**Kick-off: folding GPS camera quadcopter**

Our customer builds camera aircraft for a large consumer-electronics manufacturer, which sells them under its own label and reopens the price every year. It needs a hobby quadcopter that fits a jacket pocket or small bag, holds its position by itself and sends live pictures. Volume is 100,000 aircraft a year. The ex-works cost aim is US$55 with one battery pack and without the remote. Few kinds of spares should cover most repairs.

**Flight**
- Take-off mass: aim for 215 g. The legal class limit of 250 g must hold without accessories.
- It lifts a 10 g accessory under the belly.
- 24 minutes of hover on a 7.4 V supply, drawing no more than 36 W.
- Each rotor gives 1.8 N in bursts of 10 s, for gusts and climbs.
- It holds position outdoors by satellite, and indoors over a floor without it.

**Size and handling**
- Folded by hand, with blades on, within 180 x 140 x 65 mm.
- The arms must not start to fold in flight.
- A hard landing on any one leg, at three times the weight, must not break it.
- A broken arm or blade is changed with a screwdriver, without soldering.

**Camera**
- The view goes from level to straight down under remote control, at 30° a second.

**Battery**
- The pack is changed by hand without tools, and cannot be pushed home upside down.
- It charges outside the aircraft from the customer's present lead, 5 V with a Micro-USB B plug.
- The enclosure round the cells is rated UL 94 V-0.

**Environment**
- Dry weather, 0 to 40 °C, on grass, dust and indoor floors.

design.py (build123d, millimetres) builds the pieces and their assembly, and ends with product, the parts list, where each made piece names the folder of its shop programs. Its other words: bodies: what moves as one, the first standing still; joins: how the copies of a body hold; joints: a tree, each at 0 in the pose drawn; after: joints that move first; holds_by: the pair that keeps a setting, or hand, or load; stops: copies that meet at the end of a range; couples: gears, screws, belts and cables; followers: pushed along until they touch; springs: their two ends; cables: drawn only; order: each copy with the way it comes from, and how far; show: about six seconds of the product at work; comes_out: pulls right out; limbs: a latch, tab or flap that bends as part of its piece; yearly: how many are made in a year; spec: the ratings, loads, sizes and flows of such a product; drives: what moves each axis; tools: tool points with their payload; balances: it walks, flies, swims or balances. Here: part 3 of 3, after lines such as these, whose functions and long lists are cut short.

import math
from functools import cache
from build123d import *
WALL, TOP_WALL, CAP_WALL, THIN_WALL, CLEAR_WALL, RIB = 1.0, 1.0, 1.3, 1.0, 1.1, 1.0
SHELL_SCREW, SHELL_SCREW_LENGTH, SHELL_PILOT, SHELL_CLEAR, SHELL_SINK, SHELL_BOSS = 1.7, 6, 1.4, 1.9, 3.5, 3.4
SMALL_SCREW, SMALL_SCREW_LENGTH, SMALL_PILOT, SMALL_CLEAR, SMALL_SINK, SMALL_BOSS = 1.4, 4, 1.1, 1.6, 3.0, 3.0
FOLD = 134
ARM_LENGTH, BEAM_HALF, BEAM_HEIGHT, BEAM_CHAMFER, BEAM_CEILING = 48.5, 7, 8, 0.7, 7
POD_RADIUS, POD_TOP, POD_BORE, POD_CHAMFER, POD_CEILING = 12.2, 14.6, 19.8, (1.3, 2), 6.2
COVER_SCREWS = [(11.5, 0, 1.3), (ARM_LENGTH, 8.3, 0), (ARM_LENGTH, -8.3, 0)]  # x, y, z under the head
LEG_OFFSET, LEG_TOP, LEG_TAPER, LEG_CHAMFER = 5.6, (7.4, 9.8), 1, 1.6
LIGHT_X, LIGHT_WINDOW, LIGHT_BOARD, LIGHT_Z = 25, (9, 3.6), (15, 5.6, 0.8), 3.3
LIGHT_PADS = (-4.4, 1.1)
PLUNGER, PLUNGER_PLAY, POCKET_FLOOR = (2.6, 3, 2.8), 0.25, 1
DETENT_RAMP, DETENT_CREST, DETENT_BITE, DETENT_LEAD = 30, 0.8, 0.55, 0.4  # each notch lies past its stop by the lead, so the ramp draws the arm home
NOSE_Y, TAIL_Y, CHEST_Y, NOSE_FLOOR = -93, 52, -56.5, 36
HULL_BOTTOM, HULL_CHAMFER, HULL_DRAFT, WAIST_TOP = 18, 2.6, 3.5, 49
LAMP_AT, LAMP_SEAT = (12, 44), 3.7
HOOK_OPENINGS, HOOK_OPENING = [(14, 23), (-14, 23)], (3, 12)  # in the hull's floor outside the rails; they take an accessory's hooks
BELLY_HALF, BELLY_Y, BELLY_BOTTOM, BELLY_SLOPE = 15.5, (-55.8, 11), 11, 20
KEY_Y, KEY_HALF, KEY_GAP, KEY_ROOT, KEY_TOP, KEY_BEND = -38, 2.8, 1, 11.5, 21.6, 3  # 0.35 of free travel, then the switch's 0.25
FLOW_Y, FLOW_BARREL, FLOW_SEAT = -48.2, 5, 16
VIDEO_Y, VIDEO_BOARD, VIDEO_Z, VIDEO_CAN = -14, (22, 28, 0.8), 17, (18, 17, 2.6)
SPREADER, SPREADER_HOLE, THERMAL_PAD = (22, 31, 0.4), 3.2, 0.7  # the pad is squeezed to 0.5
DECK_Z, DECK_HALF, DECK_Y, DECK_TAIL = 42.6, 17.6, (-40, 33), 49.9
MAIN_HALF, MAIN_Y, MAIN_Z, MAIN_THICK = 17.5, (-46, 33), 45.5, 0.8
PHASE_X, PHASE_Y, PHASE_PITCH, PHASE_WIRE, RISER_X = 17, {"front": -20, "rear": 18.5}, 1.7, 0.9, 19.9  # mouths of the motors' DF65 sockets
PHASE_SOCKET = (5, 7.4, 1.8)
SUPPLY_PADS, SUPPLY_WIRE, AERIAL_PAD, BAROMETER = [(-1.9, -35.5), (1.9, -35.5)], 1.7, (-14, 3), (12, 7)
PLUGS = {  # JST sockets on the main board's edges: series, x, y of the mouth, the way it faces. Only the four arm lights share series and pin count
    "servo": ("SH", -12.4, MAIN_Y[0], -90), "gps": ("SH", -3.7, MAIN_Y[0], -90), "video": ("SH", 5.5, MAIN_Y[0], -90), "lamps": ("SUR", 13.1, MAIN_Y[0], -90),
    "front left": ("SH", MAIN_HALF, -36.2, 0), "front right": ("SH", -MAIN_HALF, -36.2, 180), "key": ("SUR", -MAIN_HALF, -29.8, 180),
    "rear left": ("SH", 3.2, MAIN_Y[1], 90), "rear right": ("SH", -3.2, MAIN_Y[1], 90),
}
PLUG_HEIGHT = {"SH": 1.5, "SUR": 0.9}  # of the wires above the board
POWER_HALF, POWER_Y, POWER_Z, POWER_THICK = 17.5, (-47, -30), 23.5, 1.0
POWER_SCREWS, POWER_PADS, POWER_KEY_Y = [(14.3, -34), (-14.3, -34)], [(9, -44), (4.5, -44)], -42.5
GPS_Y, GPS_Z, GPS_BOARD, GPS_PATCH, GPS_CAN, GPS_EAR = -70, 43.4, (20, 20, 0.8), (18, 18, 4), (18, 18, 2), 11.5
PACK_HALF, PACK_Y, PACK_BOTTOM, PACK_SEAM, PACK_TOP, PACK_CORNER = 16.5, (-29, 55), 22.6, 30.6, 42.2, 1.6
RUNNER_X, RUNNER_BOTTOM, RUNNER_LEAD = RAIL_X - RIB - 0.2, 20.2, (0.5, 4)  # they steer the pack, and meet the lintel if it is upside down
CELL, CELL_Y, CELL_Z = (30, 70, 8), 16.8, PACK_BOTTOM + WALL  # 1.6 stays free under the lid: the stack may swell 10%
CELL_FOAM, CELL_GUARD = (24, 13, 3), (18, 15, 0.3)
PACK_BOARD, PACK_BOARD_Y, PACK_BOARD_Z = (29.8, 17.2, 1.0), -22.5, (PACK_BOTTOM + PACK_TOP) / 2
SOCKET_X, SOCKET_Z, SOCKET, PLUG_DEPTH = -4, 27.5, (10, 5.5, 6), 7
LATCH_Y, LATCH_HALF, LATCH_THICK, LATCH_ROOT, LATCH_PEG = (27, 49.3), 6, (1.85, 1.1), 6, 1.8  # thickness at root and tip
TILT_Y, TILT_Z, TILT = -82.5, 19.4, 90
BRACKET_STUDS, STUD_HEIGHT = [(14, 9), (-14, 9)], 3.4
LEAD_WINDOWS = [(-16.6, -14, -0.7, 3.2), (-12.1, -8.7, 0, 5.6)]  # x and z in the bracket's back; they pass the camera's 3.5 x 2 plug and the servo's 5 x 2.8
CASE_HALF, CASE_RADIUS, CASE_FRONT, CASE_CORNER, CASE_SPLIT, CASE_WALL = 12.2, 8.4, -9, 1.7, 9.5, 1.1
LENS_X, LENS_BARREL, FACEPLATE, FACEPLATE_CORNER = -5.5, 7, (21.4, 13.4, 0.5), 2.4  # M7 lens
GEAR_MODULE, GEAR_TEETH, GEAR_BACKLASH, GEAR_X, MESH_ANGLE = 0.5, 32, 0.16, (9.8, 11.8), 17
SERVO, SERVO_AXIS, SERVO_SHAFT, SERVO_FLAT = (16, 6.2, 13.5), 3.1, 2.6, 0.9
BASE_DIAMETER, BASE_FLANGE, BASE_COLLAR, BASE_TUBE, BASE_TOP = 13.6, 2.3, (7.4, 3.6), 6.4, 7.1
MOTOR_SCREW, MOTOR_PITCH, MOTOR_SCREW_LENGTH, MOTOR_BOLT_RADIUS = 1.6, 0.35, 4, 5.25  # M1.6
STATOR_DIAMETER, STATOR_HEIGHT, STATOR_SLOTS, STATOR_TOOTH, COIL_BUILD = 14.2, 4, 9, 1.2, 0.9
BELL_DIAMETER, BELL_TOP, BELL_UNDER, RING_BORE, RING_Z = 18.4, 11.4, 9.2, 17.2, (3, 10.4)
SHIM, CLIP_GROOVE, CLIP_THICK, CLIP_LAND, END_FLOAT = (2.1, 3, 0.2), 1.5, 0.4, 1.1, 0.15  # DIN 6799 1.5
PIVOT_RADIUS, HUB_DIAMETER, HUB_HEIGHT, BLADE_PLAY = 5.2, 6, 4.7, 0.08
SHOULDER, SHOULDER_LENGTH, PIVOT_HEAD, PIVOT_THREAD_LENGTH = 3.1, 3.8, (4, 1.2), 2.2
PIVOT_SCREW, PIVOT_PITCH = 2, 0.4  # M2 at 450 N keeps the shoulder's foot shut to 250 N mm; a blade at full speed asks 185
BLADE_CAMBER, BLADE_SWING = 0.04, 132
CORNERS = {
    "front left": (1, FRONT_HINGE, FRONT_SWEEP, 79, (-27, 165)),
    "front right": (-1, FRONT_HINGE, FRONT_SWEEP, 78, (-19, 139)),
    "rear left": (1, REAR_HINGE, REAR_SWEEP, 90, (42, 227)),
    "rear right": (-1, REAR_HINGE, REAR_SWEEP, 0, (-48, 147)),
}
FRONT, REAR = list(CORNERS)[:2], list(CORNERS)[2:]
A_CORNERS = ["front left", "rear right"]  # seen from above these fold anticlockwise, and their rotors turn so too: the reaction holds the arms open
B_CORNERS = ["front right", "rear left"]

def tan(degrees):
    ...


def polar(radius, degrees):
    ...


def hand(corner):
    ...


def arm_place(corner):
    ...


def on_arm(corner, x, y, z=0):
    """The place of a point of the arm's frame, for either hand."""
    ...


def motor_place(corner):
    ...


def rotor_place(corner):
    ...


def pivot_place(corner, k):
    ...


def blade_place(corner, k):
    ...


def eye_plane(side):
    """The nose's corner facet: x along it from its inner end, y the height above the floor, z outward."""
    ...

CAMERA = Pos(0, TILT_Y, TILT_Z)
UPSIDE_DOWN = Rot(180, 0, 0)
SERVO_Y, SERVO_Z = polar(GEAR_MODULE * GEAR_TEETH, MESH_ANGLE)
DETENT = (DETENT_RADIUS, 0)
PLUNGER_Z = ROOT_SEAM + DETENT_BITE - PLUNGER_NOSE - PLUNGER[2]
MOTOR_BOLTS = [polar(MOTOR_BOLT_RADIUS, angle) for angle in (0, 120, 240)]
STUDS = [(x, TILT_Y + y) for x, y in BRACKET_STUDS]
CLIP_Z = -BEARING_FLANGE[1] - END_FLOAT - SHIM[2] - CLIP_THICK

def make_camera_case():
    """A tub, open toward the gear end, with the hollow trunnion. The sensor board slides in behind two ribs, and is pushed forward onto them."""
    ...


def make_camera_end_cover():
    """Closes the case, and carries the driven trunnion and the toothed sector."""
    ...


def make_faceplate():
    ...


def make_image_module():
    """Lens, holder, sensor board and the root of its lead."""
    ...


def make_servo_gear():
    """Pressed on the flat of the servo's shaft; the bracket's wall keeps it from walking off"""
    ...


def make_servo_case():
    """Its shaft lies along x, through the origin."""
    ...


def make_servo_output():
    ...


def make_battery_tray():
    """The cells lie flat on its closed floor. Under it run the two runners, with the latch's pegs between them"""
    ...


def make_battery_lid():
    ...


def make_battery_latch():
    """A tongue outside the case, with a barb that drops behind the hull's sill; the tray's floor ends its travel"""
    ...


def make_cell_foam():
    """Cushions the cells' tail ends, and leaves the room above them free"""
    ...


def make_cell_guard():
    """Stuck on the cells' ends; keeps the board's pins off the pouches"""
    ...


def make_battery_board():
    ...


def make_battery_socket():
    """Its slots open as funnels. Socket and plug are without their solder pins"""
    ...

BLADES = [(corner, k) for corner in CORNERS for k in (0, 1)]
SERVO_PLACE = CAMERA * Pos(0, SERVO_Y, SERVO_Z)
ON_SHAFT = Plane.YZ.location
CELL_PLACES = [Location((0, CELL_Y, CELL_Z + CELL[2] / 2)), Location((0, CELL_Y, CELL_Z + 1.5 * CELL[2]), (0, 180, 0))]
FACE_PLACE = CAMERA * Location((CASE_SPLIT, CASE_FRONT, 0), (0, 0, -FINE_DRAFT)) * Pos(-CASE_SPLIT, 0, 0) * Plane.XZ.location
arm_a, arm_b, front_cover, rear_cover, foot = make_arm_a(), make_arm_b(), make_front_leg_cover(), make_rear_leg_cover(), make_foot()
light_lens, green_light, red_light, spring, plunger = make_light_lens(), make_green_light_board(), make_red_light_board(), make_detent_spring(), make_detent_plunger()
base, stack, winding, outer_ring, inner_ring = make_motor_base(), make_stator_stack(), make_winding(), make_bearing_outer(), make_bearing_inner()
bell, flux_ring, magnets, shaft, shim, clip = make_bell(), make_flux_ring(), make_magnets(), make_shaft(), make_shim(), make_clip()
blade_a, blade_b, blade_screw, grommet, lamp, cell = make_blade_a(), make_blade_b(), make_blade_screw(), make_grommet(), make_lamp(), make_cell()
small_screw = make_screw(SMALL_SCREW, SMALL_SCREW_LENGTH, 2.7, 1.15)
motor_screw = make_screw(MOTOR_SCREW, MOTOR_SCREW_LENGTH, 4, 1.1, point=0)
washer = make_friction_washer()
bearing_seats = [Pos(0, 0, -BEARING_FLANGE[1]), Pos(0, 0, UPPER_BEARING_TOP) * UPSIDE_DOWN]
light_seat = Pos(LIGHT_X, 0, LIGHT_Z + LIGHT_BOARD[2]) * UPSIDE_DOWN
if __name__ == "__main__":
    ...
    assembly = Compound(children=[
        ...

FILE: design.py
        *[Pos(*at, NOSE_FLOOR + STUD_HEIGHT + WALL) * small_screw for at in STUDS],  # Bracket screw
        SERVO_PLACE * make_servo_case(),  # Servo case-1
        SERVO_PLACE * ON_SHAFT * make_servo_output(),  # Servo output-1
        SERVO_PLACE * ON_SHAFT * Pos(0, 0, GEAR_X[0]) * make_servo_gear(),  # Servo gear-1
        CAMERA * make_camera_case(),  # Camera case-1

        CAMERA * make_camera_end_cover(),  # Camera end cover-1
        CAMERA * make_image_module(),  # Image module-1
        FACE_PLACE * make_faceplate(),  # Faceplate-1
        *[CAMERA * Pos(side * CASE_HALF, 0, 0) * Rot(0, 90 * side, 0) * washer for side in (1, -1)],  # Friction washer
        *[arm_place(c) * arm_a for c in A_CORNERS],  # Arm A
        *[arm_place(c) * arm_b for c in B_CORNERS],  # Arm B
        *[arm_place(c) * front_cover for c in FRONT],  # Front leg cover
        *[arm_place(c) * rear_cover for c in REAR],  # Rear leg cover
        *[on_arm(c, *at) * UPSIDE_DOWN * small_screw for c in CORNERS for at in COVER_SCREWS],  # Cover screw
        *[on_arm(c, ARM_LENGTH + LEG_OFFSET, 0, -CORNERS[c][1][2]) * foot for c in CORNERS],  # Foot
        *[on_arm(c, LIGHT_X, 0) * light_lens for c in CORNERS],  # Light lens
        *[arm_place(c) * light_seat * green_light for c in FRONT],  # Green light board
        *[arm_place(c) * light_seat * red_light for c in REAR],  # Red light board
        *[on_arm(c, *DETENT, POCKET_FLOOR) * spring for c in CORNERS],  # Detent spring
        *[on_arm(c, *DETENT, PLUNGER_Z) * plunger for c in CORNERS],  # Detent plunger
        *[motor_place(c) * base for c in CORNERS],  # Motor base
        *[motor_place(c) * stack for c in CORNERS],  # Stator stack
        *[motor_place(c) * winding for c in CORNERS],  # Stator winding
        *[motor_place(c) * seat * outer_ring for c in CORNERS for seat in bearing_seats],  # Bearing outer ring
        *[motor_place(c) * seat * inner_ring for c in CORNERS for seat in bearing_seats],  # Bearing inner ring
        *[motor_place(c) * Pos(*at, POD_CEILING - BEAM_HEIGHT) * UPSIDE_DOWN * motor_screw for c in CORNERS for at in MOTOR_BOLTS],  # Motor screw
        *[rotor_place(c) * bell for c in CORNERS],  # Bell
        *[rotor_place(c) * flux_ring for c in CORNERS],  # Flux ring
        *[rotor_place(c) * magnets for c in CORNERS],  # Rotor magnets
        *[rotor_place(c) * shaft for c in CORNERS],  # Motor shaft
        *[rotor_place(c) * Pos(0, 0, CLIP_Z + CLIP_THICK) * shim for c in CORNERS],  # Shim
        *[rotor_place(c) * Pos(0, 0, CLIP_Z) * clip for c in CORNERS],  # Clip
        *[blade_place(c, k) * blade_a for c, k in BLADES if c in A_CORNERS],  # Blade A
        *[blade_place(c, k) * blade_b for c, k in BLADES if c in B_CORNERS],  # Blade B
        *[pivot_place(c, k) * blade_screw for c, k in BLADES],  # Blade screw
        Location() * make_battery_tray(),  # Battery tray-1
        Location() * make_battery_lid(),  # Battery lid-1
        Location() * make_battery_latch(),  # Battery latch-1
        *[place * cell for place in CELL_PLACES],  # Cell
        Pos(0, CELL_Y + CELL[1] / 2 + CELL_FOAM[2], CELL_Z + CELL[2]) * Plane.XZ.location * make_cell_foam(),  # Cell foam-1
        Pos(0, CELL_Y - CELL[1] / 2, CELL_Z + CELL[2]) * Plane.XZ.location * make_cell_guard(),  # Cell guard-1
        Pos(0, PACK_BOARD_Y, PACK_BOARD_Z) * Plane.XZ.location * make_battery_board(),  # Battery board-1
        Pos(SOCKET_X, PACK_Y[0], SOCKET_Z) * make_battery_socket(),  # Battery socket-1
    ])


# ---------------------------------------------------------------- names, wiring and the order of assembly


def one(piece, corner):
    """The corner's copy of a piece that each corner has once."""
    return f"{piece}-{list(CORNERS).index(corner) + 1}"


def some(piece, corner, count):
    return [f"{piece}-{list(CORNERS).index(corner) * count + k + 1}" for k in range(count)]


def every(piece, count):
    return [f"{piece}-{k + 1}" for k in range(count)]


def arm_of(corner):
    return f"Arm A-{A_CORNERS.index(corner) + 1}" if corner in A_CORNERS else f"Arm B-{B_CORNERS.index(corner) + 1}"


def blade_of(corner, k):
    return f"Blade A-{2 * A_CORNERS.index(corner) + k + 1}" if corner in A_CORNERS else f"Blade B-{2 * B_CORNERS.index(corner) + k + 1}"


def cover_of(corner):
    return f"Front leg cover-{FRONT.index(corner) + 1}" if corner in FRONT else f"Rear leg cover-{REAR.index(corner) + 1}"


def light_of(corner):
    return f"Green light board-{FRONT.index(corner) + 1}" if corner in FRONT else f"Red light board-{REAR.index(corner) + 1}"


def spot(place):
    return [round(v, 3) for v in place.position]


def heading(corner):
    side, _, sweep, *_ = CORNERS[corner]
    return sweep if side > 0 else 180 - sweep


def shortest(angle):
    return (angle + 180) % 360 - 180


def spread_blades(corner):
    """Joint values at which both blades stand straight out, as in flight."""
    pivots, blades = CORNERS[corner][3:]
    return {f"{corner} blade {k + 1}": shortest(pivots + 180 * k - blades[k]) for k in (0, 1)}


def stowed(corner, turns=0):
    """Joint values at which both blades lie back along their arm."""
    rotor = hand(corner) * (heading(corner) + 90 - CORNERS[corner][3]) % 360
    blades = {name: value + way for (name, value), way in zip(spread_blades(corner).items(), (90, -90))}
    return {f"{corner} rotor": rotor + 360 * turns, **blades}


def blade_joint(corner, k):
    """Spinning flings the blade out; by hand it swings either way as far as the other blade's hub."""
    names = list(spread := spread_blades(corner))
    return {"name": names[k], "type": "hinge", "on": f"{corner} rotor", "moves": names[k], "at": spot(pivot_place(corner, k) * Pos(0, 0, SHOULDER_LENGTH / 2)), "axis": [0, 0, 1],
            "range": [spread[names[k]] - BLADE_SWING, spread[names[k]] + BLADE_SWING], "after": {names[1 - k]: spread[names[1 - k]]}, "holds_by": "load"}


def cable(diameter, colour, *corners):
    """A lead through (body, point) corners, each rounded to a little over three diameters."""
    points = [Vector(p) for _, p in corners]
    ways = [(b - a).normalized() for a, b in zip(points, points[1:])]
    through = [(corners[0][0], points[0], ways[0])]
    for (body, _), point, before, after in zip(corners[1:], points[1:], ways, ways[1:]):
        turn = before.get_angle(after)
        reach = max(3.1 * diameter * tan(turn / 2), 1)
        crown = [(body, point + (after - before).normalized() * reach * tan(turn / 4), (before + after).normalized())] if turn > 100 else []
        through += [(body, point - before * reach, before), *crown, (body, point + after * reach, after)]
    through.append((corners[-1][0], points[-1], ways[-1]))
    kept = [p for k, p in enumerate(through) if k == 0 or (p[1] - through[k - 1][1]).length > 0.4]
    return {"d": diameter, "finish": f"{colour} rubber", "through": [[body, [round(v, 2) for v in p], [round(v, 3) for v in way]] for body, p, way in kept]}


def cores(colours, diameter, beside, *corners):
    """A lead of several cores, each a step of beside from the last."""
    steps = [Vector(beside) * (k - (len(colours) - 1) / 2) for k in range(len(colours))]
    return [cable(diameter, colour, *[(body, Vector(p) + step) for body, p in corners]) for colour, step in zip(colours, steps)]


def fixed(*points):
    return [("body", p) for p in points]


BOARD_TOP = MAIN_Z + MAIN_THICK
PLUG_Z, LOOP_Z = BOARD_TOP + PLUG_HEIGHT["SH"], BOARD_TOP + 3.6
PHASE_Z = BOARD_TOP + PHASE_SOCKET[2] / 2
LANES = [(-4.4, 1.7), (-4.4, 2.7), (-4.4, 3.7), (-5.25, 2.1), (-5.25, 3)]  # y, z of each wire along the beam, on the outside of the bend
PAIR, THIN_CORE, FINE_CORE, CAMERA_LEAD = ("red", "black"), 0.5, 0.4, 1.4  # SUR plugs take the fine core, 32 AWG


def mouth(plug, out=0.0, z=None):
    series, x, y, facing = PLUGS[plug]
    dx, dy = polar(out, facing)
    return x + dx, y + dy, z or BOARD_TOP + PLUG_HEIGHT[series]


def phase_mouth(corner, k):
    end = corner.split()[0]
    return CORNERS[corner][0] * PHASE_X, PHASE_Y[end] + math.copysign(PHASE_PITCH, PHASE_Y[end]) * (1 - k)


def through_hinge(corner, lane):
    """Round the sleeve, and on through a bow that gives the 10 to 12 mm which folding winds onto it: in the shoulder at the front, in the root at the rear."""
    side, hinge, *_ = CORNERS[corner]
    y, z = LANES[lane]
    out, level = y - LANES[0][0], hinge[2] + z
    if corner in FRONT:
        root, bow = [(-9, -1.4), (-28, -1.4)], [(27.4 - out, -63 + out), (20.9 + out, -63 + out), (20.9 + out, -46)]
    else:
        root, bow = [(-9, -1.4), (-17, -1.4), (-21.5, 6.8), (-27.5, 6.8)], [(23 + out / 2, 43 - out), (19.5 + out, 41 - out)]
    return [(f"{corner} arm", on_arm(corner, -0.8, y, z).position),
            *fixed(*[on_arm(corner, u, v + out, z).position for u, v in root], *[(side * x, v, level) for x, v in bow])]


def phase_wire(corner, k):
    side, hinge, *_ = CORNERS[corner]
    (x, y), start, (lane_y, lane_z) = phase_mouth(corner, k), ARM_LENGTH - 5.5, LANES[k]
    beam = [(start, 1.1 * (k - 1), BEAM_HEIGHT + BASE_COLLAR[1] - COIL_BUILD - 0.15), (start, 1.1 * (k - 1), lane_z), (35.5, lane_y, lane_z)]
    riser = side * RISER_X
    return cable(PHASE_WIRE, "black", *[(f"{corner} arm", on_arm(corner, *p).position) for p in beam], *through_hinge(corner, k),
                 *fixed((riser, y, hinge[2] + lane_z), (riser, y, PHASE_Z), (x, y, PHASE_Z)))


def light_wire(corner, k):
    side, hinge, *_ = CORNERS[corner]
    way = 1 - 2 * k
    top, z = LIGHT_Z + LIGHT_BOARD[2] + THIN_CORE / 2, hinge[2] + LANES[3 + k][1]
    beam = [(LIGHT_X + LIGHT_PADS[0], way * LIGHT_PADS[1], top), (17.5, way * LIGHT_PADS[1], top), (15, -3.6, top + 0.6 * k), (11, LANES[3][0], top), (6, *LANES[3 + k])]
    bay = [(side * 20, -41, z), (side * 20, PLUGS[corner][2], z + 4), mouth(corner, 2.5)] if corner in FRONT else [(side * 18.8, MAIN_Y[1] + 4, z), (side * 18.6, MAIN_Y[1] + 4, 44.5), (side * 14.5, MAIN_Y[1] + 4, PLUG_Z), mouth(corner, 4)]
    beside = Vector((0, 0.3, 0) if corner in FRONT else (0.2, 0.25, 0)) * way
    return cable(THIN_CORE, "black", *[(f"{corner} arm", on_arm(corner, *p).position) for p in beam], *through_hinge(corner, 3 + k), *fixed(*[Vector(p) + beside for p in (*bay, mouth(corner))]))


def lamp_lead(side):
    """With a service loop that hangs behind the chest."""
    behind = lambda depth: eye_plane(side).from_local_coords((side * LAMP_AT[0], LAMP_AT[1], -depth))
    x = 15.3 + 1.3 * side
    way = [(18, -62, 45), (x, -53.5, 45)] if side > 0 else [(-18, -66, 46), (-16, -57, 50.5), (x, -53.5, 50.5)]
    loop = [(x, -53.5, 24), (x, -49.5, 24), (x, -49.5, 38), mouth("lamps", 3.5, 44), mouth("lamps", 3.5)]
    return cores(PAIR, FINE_CORE, (0.5, 0, 0.3), *fixed(behind(LAMP_SEAT + 5), behind(LAMP_SEAT + 8.5), *way, *loop, mouth("lamps")))


def supply_wire(k):
    """The two wires cross half way up, so that the fields of their two loops cancel at the compass."""
    low, high = Vector(*POWER_PADS[k], POWER_TOP), Vector(*SUPPLY_PADS[k], DECK_Z)
    middle = Vector(*[sum(p[i] for p in (*POWER_PADS, *SUPPLY_PADS)) / 4 for i in (0, 1)], (POWER_TOP + DECK_Z) / 2)
    crossing = middle + Vector(0, 0.8, -0.6) * (1 - 2 * k) * SUPPLY_WIRE / 1.9
    through = [(low, UP), (crossing, (high - low - (0, 0, 5)).normalized()), (high, UP), (Vector(*SUPPLY_PADS[k], MAIN_Z), UP)]
    return {"d": SUPPLY_WIRE, "finish": f"{PAIR[k]} rubber", "through": [["body", [round(v, 2) for v in p], [round(v, 3) for v in way]] for p, way in through]}


UP, DOWN, AHEAD, ASTERN, LEFT = [0, 0, 1], [0, 0, -1], [0, -1, 0], [0, 1, 0], [1, 0, 0]
VIDEO_PLUG_Y, VIDEO_PLUG_Z = VIDEO_Y - VIDEO_BOARD[1] / 2, VIDEO_Z - 1
(CAMERA_LEAD_X, CAMERA_LEAD_Z), (SERVO_LEAD_X, SERVO_LEAD_Z) = [((x0 + x1) / 2, TILT_Z + (z0 + z1) / 2) for x0, x1, z0, z1 in LEAD_WINDOWS]
POWER_TOP = POWER_Z + POWER_THICK
KEY_PLUG_Z = POWER_TOP + PLUG_HEIGHT["SUR"]

# Supply rails
#   VBAT 7.4 V, 20 A peak and 5 A in hover: two cells, a 30 A fuse and protection that trips at 26 to 60 A on the battery board, blade
#     plug, transistor switch on the power board, two 20 AWG wires to the main board, soldered on its top face. The power key closes
#     the switch; at a second press the processor opens it, which cuts every drive. Pulling the pack is the hard disconnect.
#   USB 5 V, 2 A: feeds the balancing charger on the battery board, with the pack out of the aircraft.
#   5 V, 2 A: step-down converter on the main board; servo, video module, GPS, lights.
#   3.3 V, 0.3 A: linear regulator on the main board; processor, inertial sensor, barometer, radio.
# Loads and sensors
#   Each rotor, 1.8 A rated and 4.8 A peak: its own sensorless 8 A driver on the main board, three 26 AWG phases to a DF65 plug; no brake
#     or encoder. The processor writes each driver's current limit, start-up and sense of turning over I2C, and reads back its speed,
#     current and heat warning. It allows the peak for 10 s, which warms the board by 20 K, and eases off at the warning. One line shuts
#     all four drivers off, and does so whenever the processor is in reset.
#   Tilt servo, 0.3 A: processor PWM, 3-core lead to the "servo" plug; its potentiometer is inside it.
#   Arm lights, 20 mA each, and nose lamps: two low-side transistors, 2-core leads. Each arm's ends in a 2-pin SH plug, and the two
#     lamps' share a 4-pin SUR plug.
#   GPS and compass: UART and I2C, 6-core lead to the "gps" plug. The drivers' current readings correct the compass.
#   Video module, 0.4 A: UART, 4-core lead to the "video" plug; the image module (20 micro-coax cores) and the flow camera plug into it.
#   Power key: 2-core lead from the power board to the "key" plug, 2-pin SUR at both ends, so that it fits no socket with 5 V on it.
# Service loops behind the chest let the canopy lift 60 mm and the belly cover drop 30 mm with their leads plugged in.
# Every lead comes with its plug on, and its way passes it; the plugs lie within their sockets and are not drawn
CABLES = [
    *[phase_wire(corner, k) for corner in CORNERS for k in range(3)],
    *[light_wire(corner, k) for corner in CORNERS for k in range(2)],
    *lamp_lead(1), *lamp_lead(-1),
    supply_wire(0), supply_wire(1),
    *cores(("blue", "white"), FINE_CORE, (0, 0.5, 0.3), *fixed((-POWER_HALF, POWER_KEY_Y, KEY_PLUG_Z), (-19.2, POWER_KEY_Y, KEY_PLUG_Z), (-18.6, POWER_KEY_Y, 38), mouth("key", 2, 41), mouth("key", 2), mouth("key"))),
    *cores(("brown", "red", "orange"), THIN_CORE, (0.4, 0.4, 0), *fixed((-SERVO[0] / 2, TILT_Y + SERVO_Y, SERVO_LEAD_Z), (SERVO_LEAD_X, TILT_Y + SERVO_Y, SERVO_LEAD_Z), (SERVO_LEAD_X, -53.6, SERVO_LEAD_Z), mouth("servo", 7.6), mouth("servo"))),
    cable(CAMERA_LEAD, "black", ("camera", (LENS_X - 1, TILT_Y - 1.1, TILT_Z)), ("camera", (-9.5, TILT_Y - 0.6, TILT_Z)), *fixed(
        (CAMERA_LEAD_X - 0.2, TILT_Y - 0.6, TILT_Z), (CAMERA_LEAD_X, -64, CAMERA_LEAD_Z), (CAMERA_LEAD_X, -51, CAMERA_LEAD_Z), (CAMERA_LEAD_X - 1, -51, 36),
        (-6.8, -51, 36), (-6.8, -51, VIDEO_PLUG_Z - 1), (-6.8, -35, VIDEO_PLUG_Z), (-6.8, VIDEO_PLUG_Y, VIDEO_PLUG_Z))),
    *cores(("grey", "black"), THIN_CORE, (0.5, 0, 0), *fixed((-2.8, FLOW_Y + 4.5, FLOW_SEAT + 2.6), (-2.8, -40, FLOW_SEAT + 2.6), (-2.8, -33, VIDEO_PLUG_Z), (-2.8, VIDEO_PLUG_Y, VIDEO_PLUG_Z))),
    *cores(("red", "black", "yellow", "white"), THIN_CORE, (0.4, 0.4, 0), *fixed(
        mouth("video"), mouth("video", 3), mouth("video", 3, 24), (10, -49, 24), (10, -49, 42), (10, -53, 42), (10, -53, 30), (6.6, -52.5, 23),
        (6.6, -52.5, VIDEO_PLUG_Z), (6.6, -38, VIDEO_PLUG_Z), (2, -32, VIDEO_PLUG_Z), (2, VIDEO_PLUG_Y, VIDEO_PLUG_Z))),
    *cores(("red", "black", "yellow", "white", "green", "blue"), THIN_CORE, (1, 0, 0), *fixed(
        (-1, GPS_Y + GPS_CAN[1] / 2, GPS_Z - 1), (-1, -53.5, GPS_Z - 1), (-1, -53.5, 20), (-1, -49.5, 20), (-1, -49.5, 38), mouth("gps", 3.5, 44), mouth("gps", 3.5), mouth("gps"))),
    cable(0.8, "grey", *fixed((*AERIAL_PAD, BOARD_TOP), (*AERIAL_PAD, LOOP_Z), (-RISER_X, AERIAL_PAD[1], LOOP_Z), (-RISER_X, AERIAL_PAD[1], 26))),  # 2.4 GHz quarter-wave aerial
    cable(0.8, "grey", *fixed((-4, VIDEO_Y + VIDEO_BOARD[1] / 2, VIDEO_Z + 0.4), (-4, 4.5, VIDEO_Z - 0.4), (6, 4.5, VIDEO_Z - 0.4))),  # 5 GHz aerial
]


def put(copies, way=None, travel=20):
    step = {"put": [copies] if isinstance(copies, str) else copies}
    return {**step, "from": list(way), "travel": travel} if way else step


def group(name, *steps):
    return {"group": name, "steps": list(steps)}


def arm_steps(c):
    """Builds one motor and its arm aside, sets the arm on its hinge post, and drops the detent in. The bell is balanced before it goes on."""
    outer, inner = some("Bearing outer ring", c, 2), some("Bearing inner ring", c, 2)
    return [
        group(f"{c} bell", put(one("Bell", c)), put(one("Motor shaft", c), UP), put(one("Flux ring", c), DOWN), put(one("Rotor magnets", c), DOWN)),
        group(f"{c} motor", put(one("Motor base", c)), put([one("Stator stack", c), one("Stator winding", c)], UP), put([outer[0], inner[0]], DOWN), put([outer[1], inner[1]], UP),
              put(f"@{c} bell", UP), put(one("Shim", c), DOWN), put(one("Clip", c), [*polar(-1, CORNERS[c][3]), 0], 12)),
        group(f"{c} leg", put(cover_of(c)), put(one("Light lens", c), UP), put(light_of(c), UP), put(one("Foot", c), DOWN)),
        group(f"{c} arm", put(arm_of(c)), put(f"@{c} motor", UP), put(some("Motor screw", c, 3), DOWN), put(f"@{c} leg", DOWN), put(some("Cover screw", c, 3), DOWN, 40)),
        put(f"@{c} arm", UP, 45), put(one("Detent spring", c), UP), put(one("Detent plunger", c), UP),
    ]


ORDER = [
    put("Lower shell-1"),
    group("camera head", put("Camera case-1"), {"put": ["Image module-1"], "path": [[0, 1.3, 0], [30, 0, 0]]}, put("Camera end cover-1", LEFT), put("Faceplate-1", AHEAD),
          put("Friction washer-1", LEFT), put("Friction washer-2", [-1, 0, 0])),
    group("servo", put(["Servo case-1", "Servo output-1"]), put("Servo gear-1", LEFT)),
    group("camera unit", put("Camera bracket-1"), put("@servo", AHEAD, 30), put("@camera head", AHEAD), put("Camera yoke-1", AHEAD), put(every("Yoke screw", 2), AHEAD)),
    put("@camera unit", DOWN, 35), put(every("Bracket screw", 2), UP),
    group("power board", put("Power board-1"), put("Battery plug-1", UP)),
    put("@power board", UP, 35), put(every("Power board screw", 2), UP, 35),
    put("Deck-1", UP, 30), put(every("Deck screw", 4), UP),
    group("main board", put("Main board-1"), put(every("Grommet", 4), UP), put("Barometer foam-1", UP)),
    put("@main board", UP), put(every("Main board screw", 4), UP),
    *[step for c in CORNERS for step in arm_steps(c)],
    group("left eye", put("Left eye lens-1"), put("Nose lamp-1", -eye_plane(1).z_dir)),
    group("right eye", put("Right eye lens-1"), put("Nose lamp-2", -eye_plane(-1).z_dir)),
    group("canopy", put("Top shell-1"), *[{"put": [name], "path": [list(eye_plane(side).z_dir * -3), [0, 0, -25]]} for name, side in (("@left eye", 1), ("@right eye", -1))],
          put("GPS module-1", DOWN), put(every("GPS screw", 2), DOWN), put("GPS foil-1", DOWN)),
    put("@canopy", UP, 35), put(every("Hinge screw", 4), DOWN), put(every("Shell screw", 6), DOWN, 35),
    group("belly", put("Belly cover-1"), put("Heat spreader-1", UP), put("Thermal pad-1", UP), put("Video module-1", UP), put(every("Video screw", 2), UP), put("Flow camera-1", UP)),
    put("@belly", DOWN), put(every("Belly screw", 4), DOWN),
    put([blade_of(c, 0) for c in CORNERS], UP), put([blade_of(c, 1) for c in CORNERS], UP), put(every("Blade screw", 8), UP),
    group("cells", put("Cell-1"), put("Cell-2", UP), put("Cell foam-1", ASTERN), put("Cell guard-1", AHEAD), put("Battery board-1", AHEAD), put("Battery socket-1", AHEAD)),
    group("battery", put("Battery tray-1"), put("@cells", UP, 25), put("Battery lid-1", UP, 25), put("Battery latch-1", DOWN)),
    put("@battery", ASTERN, 90),
]


def moulded(folder, material="ABS", finish="#26282c plastic"):
    return {"folder": folder, "material": material, "finish": finish}


def bought(name, material, finish, grams, **more):
    return {"bought": name, "material": material, "finish": finish, "grams": grams, **more}


def tapping(diameter, length):
    return {"bought": f"TAPPING {diameter}x{length}", "finish": "blackened steel"}


def thread(male, at, z0, z1, diameter=MOTOR_SCREW, pitch=MOTOR_PITCH):
    return {"male": male, "d": diameter, "pitch": pitch, "from": [*at, z0], "to": [*at, z1]}


STATOR = "frameless motor stator 1404, 9 slots, wound for 2400 rpm/V, rated 7.4 V 13 W"
BEARING = "flanged ball bearing MF52ZZ 2 x 5 x 2.5"
TILT_SERVO = "micro servo 1.7 g, 5 V 0.3 A, 0.02 N m, with gearbox and potentiometer"
BRONZE_LOOK = "#c9b28a anodised aluminium"
FULL_THRUST = 1.8
LATCH_LIFT = 3.2  # lifts the barb 1.2 mm, 0.4 clear of the sill; the tip is then 0.05 under the tray's floor

product = {
    "name": "Folding GPS camera quadcopter",
    "yearly": 100000,
    "pieces": {
        "Lower shell": moulded("lower_shell"),
        "Top shell": moulded("top_shell"),
        "Left eye lens": moulded("left_eye_lens", "PC", "#14161f plastic"),
        "Right eye lens": moulded("right_eye_lens", "PC", "#14161f plastic"),
        "Deck": moulded("deck"),
        "Belly cover": moulded("belly_cover", "PC-ABS"),
        "Camera bracket": moulded("camera_bracket"),
        "Camera yoke": moulded("camera_yoke"),
        "Camera case": moulded("camera_case"),
        "Camera end cover": moulded("camera_end_cover"),
        "Faceplate": {"folder": "faceplate", "material": "PC", "finish": "#121317 plastic"},
        "Servo gear": moulded("servo_gear", "acetal (POM)", "white plastic"),
        "Arm A": moulded("arm_a", "PC-ABS"),
        "Arm B": moulded("arm_b", "PC-ABS"),
        "Front leg cover": moulded("front_leg_cover"),
        "Rear leg cover": moulded("rear_leg_cover"),
        "Foot": moulded("foot", "TPE", "black rubber"),
        "Light lens": moulded("light_lens", "PC", "clear"),
        "Blade A": moulded("blade_a", "PA6-GF30", "#33373e plastic"),
        "Blade B": moulded("blade_b", "PA6-GF30", "#33373e plastic"),
        "Battery tray": moulded("battery_tray", "PC-ABS V0"),
        "Battery lid": moulded("battery_lid", "PC-ABS V0"),
        "Battery latch": moulded("battery_latch", "PC-ABS V0"),
        "Detent plunger": moulded("detent_plunger", "acetal (POM)", "black plastic"),
        "Motor base": {"folder": "motor_base", "material": "aluminium 6061-T6", "finish": "aluminium", "threads": [thread(False, at, 0, BASE_FLANGE) for at in MOTOR_BOLTS]},
        "Bell": {"folder": "bell", "material": "aluminium 6061-T6", "finish": BRONZE_LOOK, "threads": [thread(False, (x, 0), BELL_TOP, BELL_UNDER, PIVOT_SCREW, PIVOT_PITCH) for x in (PIVOT_RADIUS, -PIVOT_RADIUS)]},
        "Flux ring": {"folder": "flux_ring", "material": "mild steel S235", "finish": "#c9b28a nickel"},
        "Motor shaft": {"folder": "motor_shaft", "material": "stainless steel 420", "finish": "stainless steel"},
        "Blade screw": {"folder": "blade_screw", "material": "cold-heading steel C10C", "finish": "nickel", "threads": [thread(True, (0, 0), -PIVOT_PITCH, -PIVOT_THREAD_LENGTH, PIVOT_SCREW, PIVOT_PITCH)]},
        "Detent spring": {"folder": "detent_spring", "material": "spring steel", "finish": "steel"},
        "Heat spreader": {"folder": "heat_spreader", "material": "aluminium 1050-H14", "finish": "black anodised aluminium"},
        "GPS foil": {"folder": "gps_foil", "material": "copper", "finish": "copper"},
        "Cell foam": {"folder": "cell_foam", "material": "foam", "finish": "black foam"},
        "Friction washer": {"folder": "friction_washer", "material": "foam", "finish": "black foam"},
        "Cell guard": {"folder": "cell_guard", "material": "PC", "finish": "black plastic"},
        "Barometer foam": {"folder": "barometer_foam", "material": "foam", "finish": "black foam"},
        "Main board": {"folder": "main_board", "material": "FR4", "finish": "black"},
        "Power board": {"folder": "power_board", "material": "FR4", "finish": "green"},
        "Battery board": {"folder": "battery_board", "material": "FR4", "finish": "green"},
        "Green light board": {"folder": "green_light_board", "material": "FR4", "finish": "white"},
        "Red light board": {"folder": "red_light_board", "material": "FR4", "finish": "white"},
        "Stator stack": bought(STATOR, "steel", "#4f7a48 paint", 1.9),
        "Stator winding": bought(STATOR, "copper", "copper", 1.4),
        "Rotor magnets": bought("frameless motor rotor magnets, 12 NdFeB arcs in a carrier, 17.2 x 14.7 x 5.8", "steel", "nickel", 1.65),
        "Bearing outer ring": bought(BEARING, "steel", "steel", 0.17),
        "Bearing inner ring": bought(BEARING, "steel", "steel", 0.06),
        "Shim": bought("shim washer 2.1 x 3 x 0.2", "brass", "brass", 0.006),
        "Clip": {"bought": f"DIN6799 {CLIP_GROOVE}"},
        "Servo case": bought(TILT_SERVO, "ABS", "blue plastic", 1.6),
        "Servo output": bought(TILT_SERVO, "acetal (POM)", "white plastic", 0.1),
        "Image module": bought("camera module 1080p with M7 wide-angle lens, 3.3 V 0.3 W", "ABS", "#8d939b plastic", 1.2),
        "Flow camera": bought("optical flow camera module, 3.3 V 0.1 W", "ABS", "black plastic", 0.5),
        "Video module": bought("5 GHz Wi-Fi video encoder module, 5 V 1.5 W", "FR4", "green", 2.8),
        "GPS module": bought("GPS module with 18 mm patch aerial and compass, 5 V 0.2 W", "ceramic", "#c8b89a plastic", 6),
        "Thermal pad": bought(f"thermal pad 18 x 17 x {THERMAL_PAD}", "silicone", "grey rubber", 0.45),
        "Grommet": bought("silicone grommet 3 x 5.5 x 3.2", "silicone", "blue rubber", 0.05),
        "Nose lamp": {"bought": "LED 3", "finish": "clear"},
        "Cell": bought("lithium polymer pouch cell 803070, 3.7 V 2200 mAh 10C", "aluminium", "aluminium", 36),
        "Battery socket": bought("battery blade socket, 2 poles, 25 A", "PA6", "black plastic", 0.6),
        "Battery plug": bought("battery blade plug, 2 poles, 25 A", "PA6", "black plastic", 0.6),
        # a dry patch, as liquid locking compound cracks the pod's PC-ABS; at 150 N the flange presses it with 15 MPa
        "Motor screw": bought(f"washer-head screw M{MOTOR_SCREW} x {MOTOR_SCREW_LENGTH} with nylon locking patch", "steel", "blackened steel", 0.14, threads=[thread(True, (0, 0), 0, -MOTOR_SCREW_LENGTH)]),
        "Main board screw": bought("washer-head tapping screw 1.4 x 4", "steel", "zinc steel", 0.1, threads=[{"male": True, "d": SMALL_SCREW, "pitch": -0.6, "from": [0, 0, 0], "to": [0, 0, -SMALL_SCREW_LENGTH]}]),
        **{name: tapping(SHELL_SCREW, SHELL_SCREW_LENGTH) for name in ("Hinge screw", "Shell screw")},
        **{f"{name} screw": tapping(SMALL_SCREW, SMALL_SCREW_LENGTH) for name in ("GPS", "Deck", "Power board", "Video", "Belly", "Yoke", "Bracket", "Cover")},
    },
    "bodies": {
        "body": ["Lower shell-1"],
        "camera": ["Camera case-1", "Camera end cover-1", "Image module-1", "Faceplate-1", *every("Friction washer", 2)],
        "servo gear": ["Servo output-1", "Servo gear-1"],
        "battery": ["Battery tray-1", "Battery lid-1", "Battery latch-1", *every("Cell", 2), "Cell foam-1", "Cell guard-1", "Battery board-1", "Battery socket-1"],
        **{f"{c} arm": [arm_of(c), cover_of(c), light_of(c), *some("Cover screw", c, 3), *some("Motor screw", c, 3), *some("Bearing outer ring", c, 2),
                        *[one(piece, c) for piece in ("Foot", "Light lens", "Detent spring", "Motor base", "Stator stack", "Stator winding")]] for c in CORNERS},
        **{f"{c} rotor": [*[one(piece, c) for piece in ("Bell", "Flux ring", "Rotor magnets", "Motor shaft", "Shim", "Clip")], *some("Bearing inner ring", c, 2), *some("Blade screw", c, 2)] for c in CORNERS},
        **{f"{c} blade {k + 1}": [blade_of(c, k)] for c, k in BLADES},
        **{f"{c} detent": [one("Detent plunger", c)] for c in CORNERS},
    },
    "joins": [
        ["Left eye lens-1", "Top shell-1", "glue"], ["Right eye lens-1", "Top shell-1", "glue"],
        ["Nose lamp-1", "Left eye lens-1", "glue"], ["Nose lamp-2", "Right eye lens-1", "glue"],
        ["GPS foil-1", "GPS module-1", "glue"], ["Barometer foam-1", "Main board-1", "glue"], ["Battery plug-1", "Power board-1", "solder"],
        ["Thermal pad-1", "Heat spreader-1", "glue"], ["Flow camera-1", "Belly cover-1", "glue"], ["Servo case-1", "Camera bracket-1", "glue"], ["Servo gear-1", "Servo output-1", "press"],
        ["Camera end cover-1", "Camera case-1", "glue"], ["Image module-1", "Camera case-1", "glue"], ["Faceplate-1", "Camera case-1", "glue"],
        ["Friction washer-1", "Camera end cover-1", "glue"], ["Friction washer-2", "Camera case-1", "glue"],  # self-adhesive
        ["Battery lid-1", "Battery tray-1", "glue"], ["Battery latch-1", "Battery tray-1", "glue"],  # solvent cement, in the lap and round the pegs
        ["Battery socket-1", "Battery board-1", "solder"], ["Cell foam-1", "Cell-2", "glue"],
        ["Cell-1", "Battery tray-1", "glue"], ["Cell-2", "Cell-1", "glue"], ["Cell guard-1", "Cell-1", "glue"],  # double-sided tape
        *[[cell_copy, "Battery board-1", "solder"] for cell_copy in every("Cell", 2)],
        *[join for c in CORNERS for join in (
            [one("Foot", c), cover_of(c), "press"], [one("Light lens", c), cover_of(c), "glue"], [light_of(c), one("Light lens", c), "glue"],
            [one("Stator stack", c), one("Motor base", c), "glue"], *[[ring, one("Motor base", c), "press"] for ring in some("Bearing outer ring", c, 2)],
            [one("Motor shaft", c), one("Bell", c), "press"], [one("Flux ring", c), one("Bell", c), "glue"], [one("Rotor magnets", c), one("Flux ring", c), "glue"],
            [one("Clip", c), one("Motor shaft", c), "snap"])],
        *[[screw, one("Bell", c), "glue"] for c in CORNERS for screw in some("Blade screw", c, 2)],  # pre-coated with locking compound
    ],
    "joints": [
        *[{"name": f"{c} fold", "type": "hinge", "on": "body", "moves": f"{c} arm", "at": spot(on_arm(c, 0, 0, BEAM_HEIGHT / 2)), "axis": [0, 0, hand(c)], "range": [0, FOLD],
           "after": stowed(c), "holds_by": [one("Detent plunger", c), "Top shell-1"]} for c in CORNERS],
        *[{"name": f"{c} rotor", "type": "hinge", "on": f"{c} arm", "moves": f"{c} rotor", "at": spot(motor_place(c) * Pos(0, 0, BASE_TOP / 2)), "axis": [0, 0, hand(c)]} for c in CORNERS],
        *[blade_joint(c, k) for c, k in BLADES],
        *[{"name": f"{c} detent", "type": "slide", "on": f"{c} arm", "moves": f"{c} detent", "at": spot(on_arm(c, *DETENT, PLUNGER_Z + PLUNGER[2] / 2)), "axis": DOWN, "range": [0, DETENT_BITE + 0.05]} for c in CORNERS],
        {"name": "camera tilt", "type": "hinge", "on": "body", "moves": "camera", "at": spot(CAMERA), "axis": LEFT, "range": [0, TILT]},
        {"name": "servo shaft", "type": "hinge", "on": "body", "moves": "servo gear", "at": spot(SERVO_PLACE * Pos(SERVO[0] / 2, 0, 0)), "axis": LEFT},
        {"name": "battery", "type": "slide", "on": "body", "moves": "battery", "at": [0, CELL_Y, PACK_SEAM], "axis": ASTERN, "range": [0, 85], "comes_out": True,
         "after": {"battery latch": LATCH_LIFT}, "holds_by": ["Battery latch-1", "Lower shell-1"]},
    ],

    "limbs": [
        {"name": "battery latch", "of": "Battery latch-1", "box": [[-LATCH_HALF - 0.4, LATCH_Y[0] + 1, RUNNER_BOTTOM - 2], [LATCH_HALF + 0.4, LATCH_Y[1] + 0.3, PACK_BOTTOM]],
         "at": [0, LATCH_Y[0], RUNNER_BOTTOM + LATCH_THICK[0] / 2], "axis": LEFT, "range": [0, LATCH_LIFT]},
        {"name": "power key", "of": "Belly cover-1", "box": [[-KEY_HALF - 0.2, KEY_Y - KEY_HALF - 0.2, BELLY_BOTTOM - 1], [KEY_ROOT - 0.5, KEY_Y + KEY_HALF + 0.2, KEY_TOP + 1]],
         "at": [KEY_ROOT, KEY_Y, BELLY_BOTTOM + WALL / 2], "axis": ASTERN, "range": [0, KEY_BEND]},
    ],
    "stops": [
        *[{"joint": f"{c} fold", "at": end, "between": [arm_of(c), "Lower shell-1"]} for c in CORNERS for end in (0, FOLD)],
        {"joint": "battery", "at": 0, "between": ["Battery tray-1", "Lower shell-1"]},
    ],
    "couples": [{"follows": "servo shaft", "drive": "camera tilt", "ratio": -1, "between": ["Servo gear-1", "Camera end cover-1"]}],
    "followers": [{"joint": f"{c} detent", "between": [one("Detent plunger", c), "Top shell-1"], "toward": -1} for c in CORNERS],
    "springs": [{"copy": one("Detent spring", c), "from": [f"{c} arm", spot(on_arm(c, *DETENT, POCKET_FLOOR))], "to": [f"{c} detent", spot(on_arm(c, *DETENT, PLUNGER_Z))]} for c in CORNERS],
    "drives": [
        # 2400 rpm/V is 4 mN m an ampere. Hover: 0.6 N at 7,200 rpm and 5.8 mN m. The driver's 4.8 A limit gives 1.8 N at 12,400 rpm.
        *[{"joint": f"{c} rotor", "by": [one("Stator stack", c), one("Rotor magnets", c)], "rated": 0.007, "peak": 0.018, "speed": 78000, "brake": False} for c in CORNERS],
        {"joint": "camera tilt", "by": ["Servo case-1", "Servo output-1"], "rated": 0.01, "peak": 0.018, "speed": 30, "brake": False},
    ],
    "tools": [{"on": "Lower shell-1", "at": [0, HOOK_OPENINGS[0][1], HULL_BOTTOM], "payload_kg": 0.01}],
    "balances": True,
    "cables": CABLES,
    "order": ORDER,
    "show": [
        {"move": {"power key": KEY_BEND}, "seconds": 0.15},
        {"move": {"power key": 0}, "seconds": 0.15},
        {"light": True, "seconds": 0.3},
        {"move": {**{f"{c} rotor": 360 for c in CORNERS}, **{name: value for c in CORNERS for name, value in spread_blades(c).items()}}, "seconds": 1},
        {"move": {**{f"{c} rotor": 1440 for c in CORNERS}, "camera tilt": TILT}, "seconds": 1.5, "steady": True},
        {"move": {**{f"{c} rotor": 2520 for c in CORNERS}, "camera tilt": 0}, "seconds": 1.5, "steady": True},
        {"move": {name: value for c in CORNERS for name, value in stowed(c, 7).items()}, "seconds": 1},
        {"move": {f"{c} fold": FOLD for c in FRONT}, "seconds": 0.7},
        {"move": {f"{c} fold": FOLD for c in REAR}, "seconds": 0.7},
    ],
    "spec": {"grams": 215, "volts": 7.4, "watts": 36, "run_hours": 0.4,
             "loads": [{"on": one("Bell", c), "newtons": FULL_THRUST, "way": UP, "at": spot(rotor_place(c) * Pos(0, 0, BELL_TOP))} for c in CORNERS]},
}
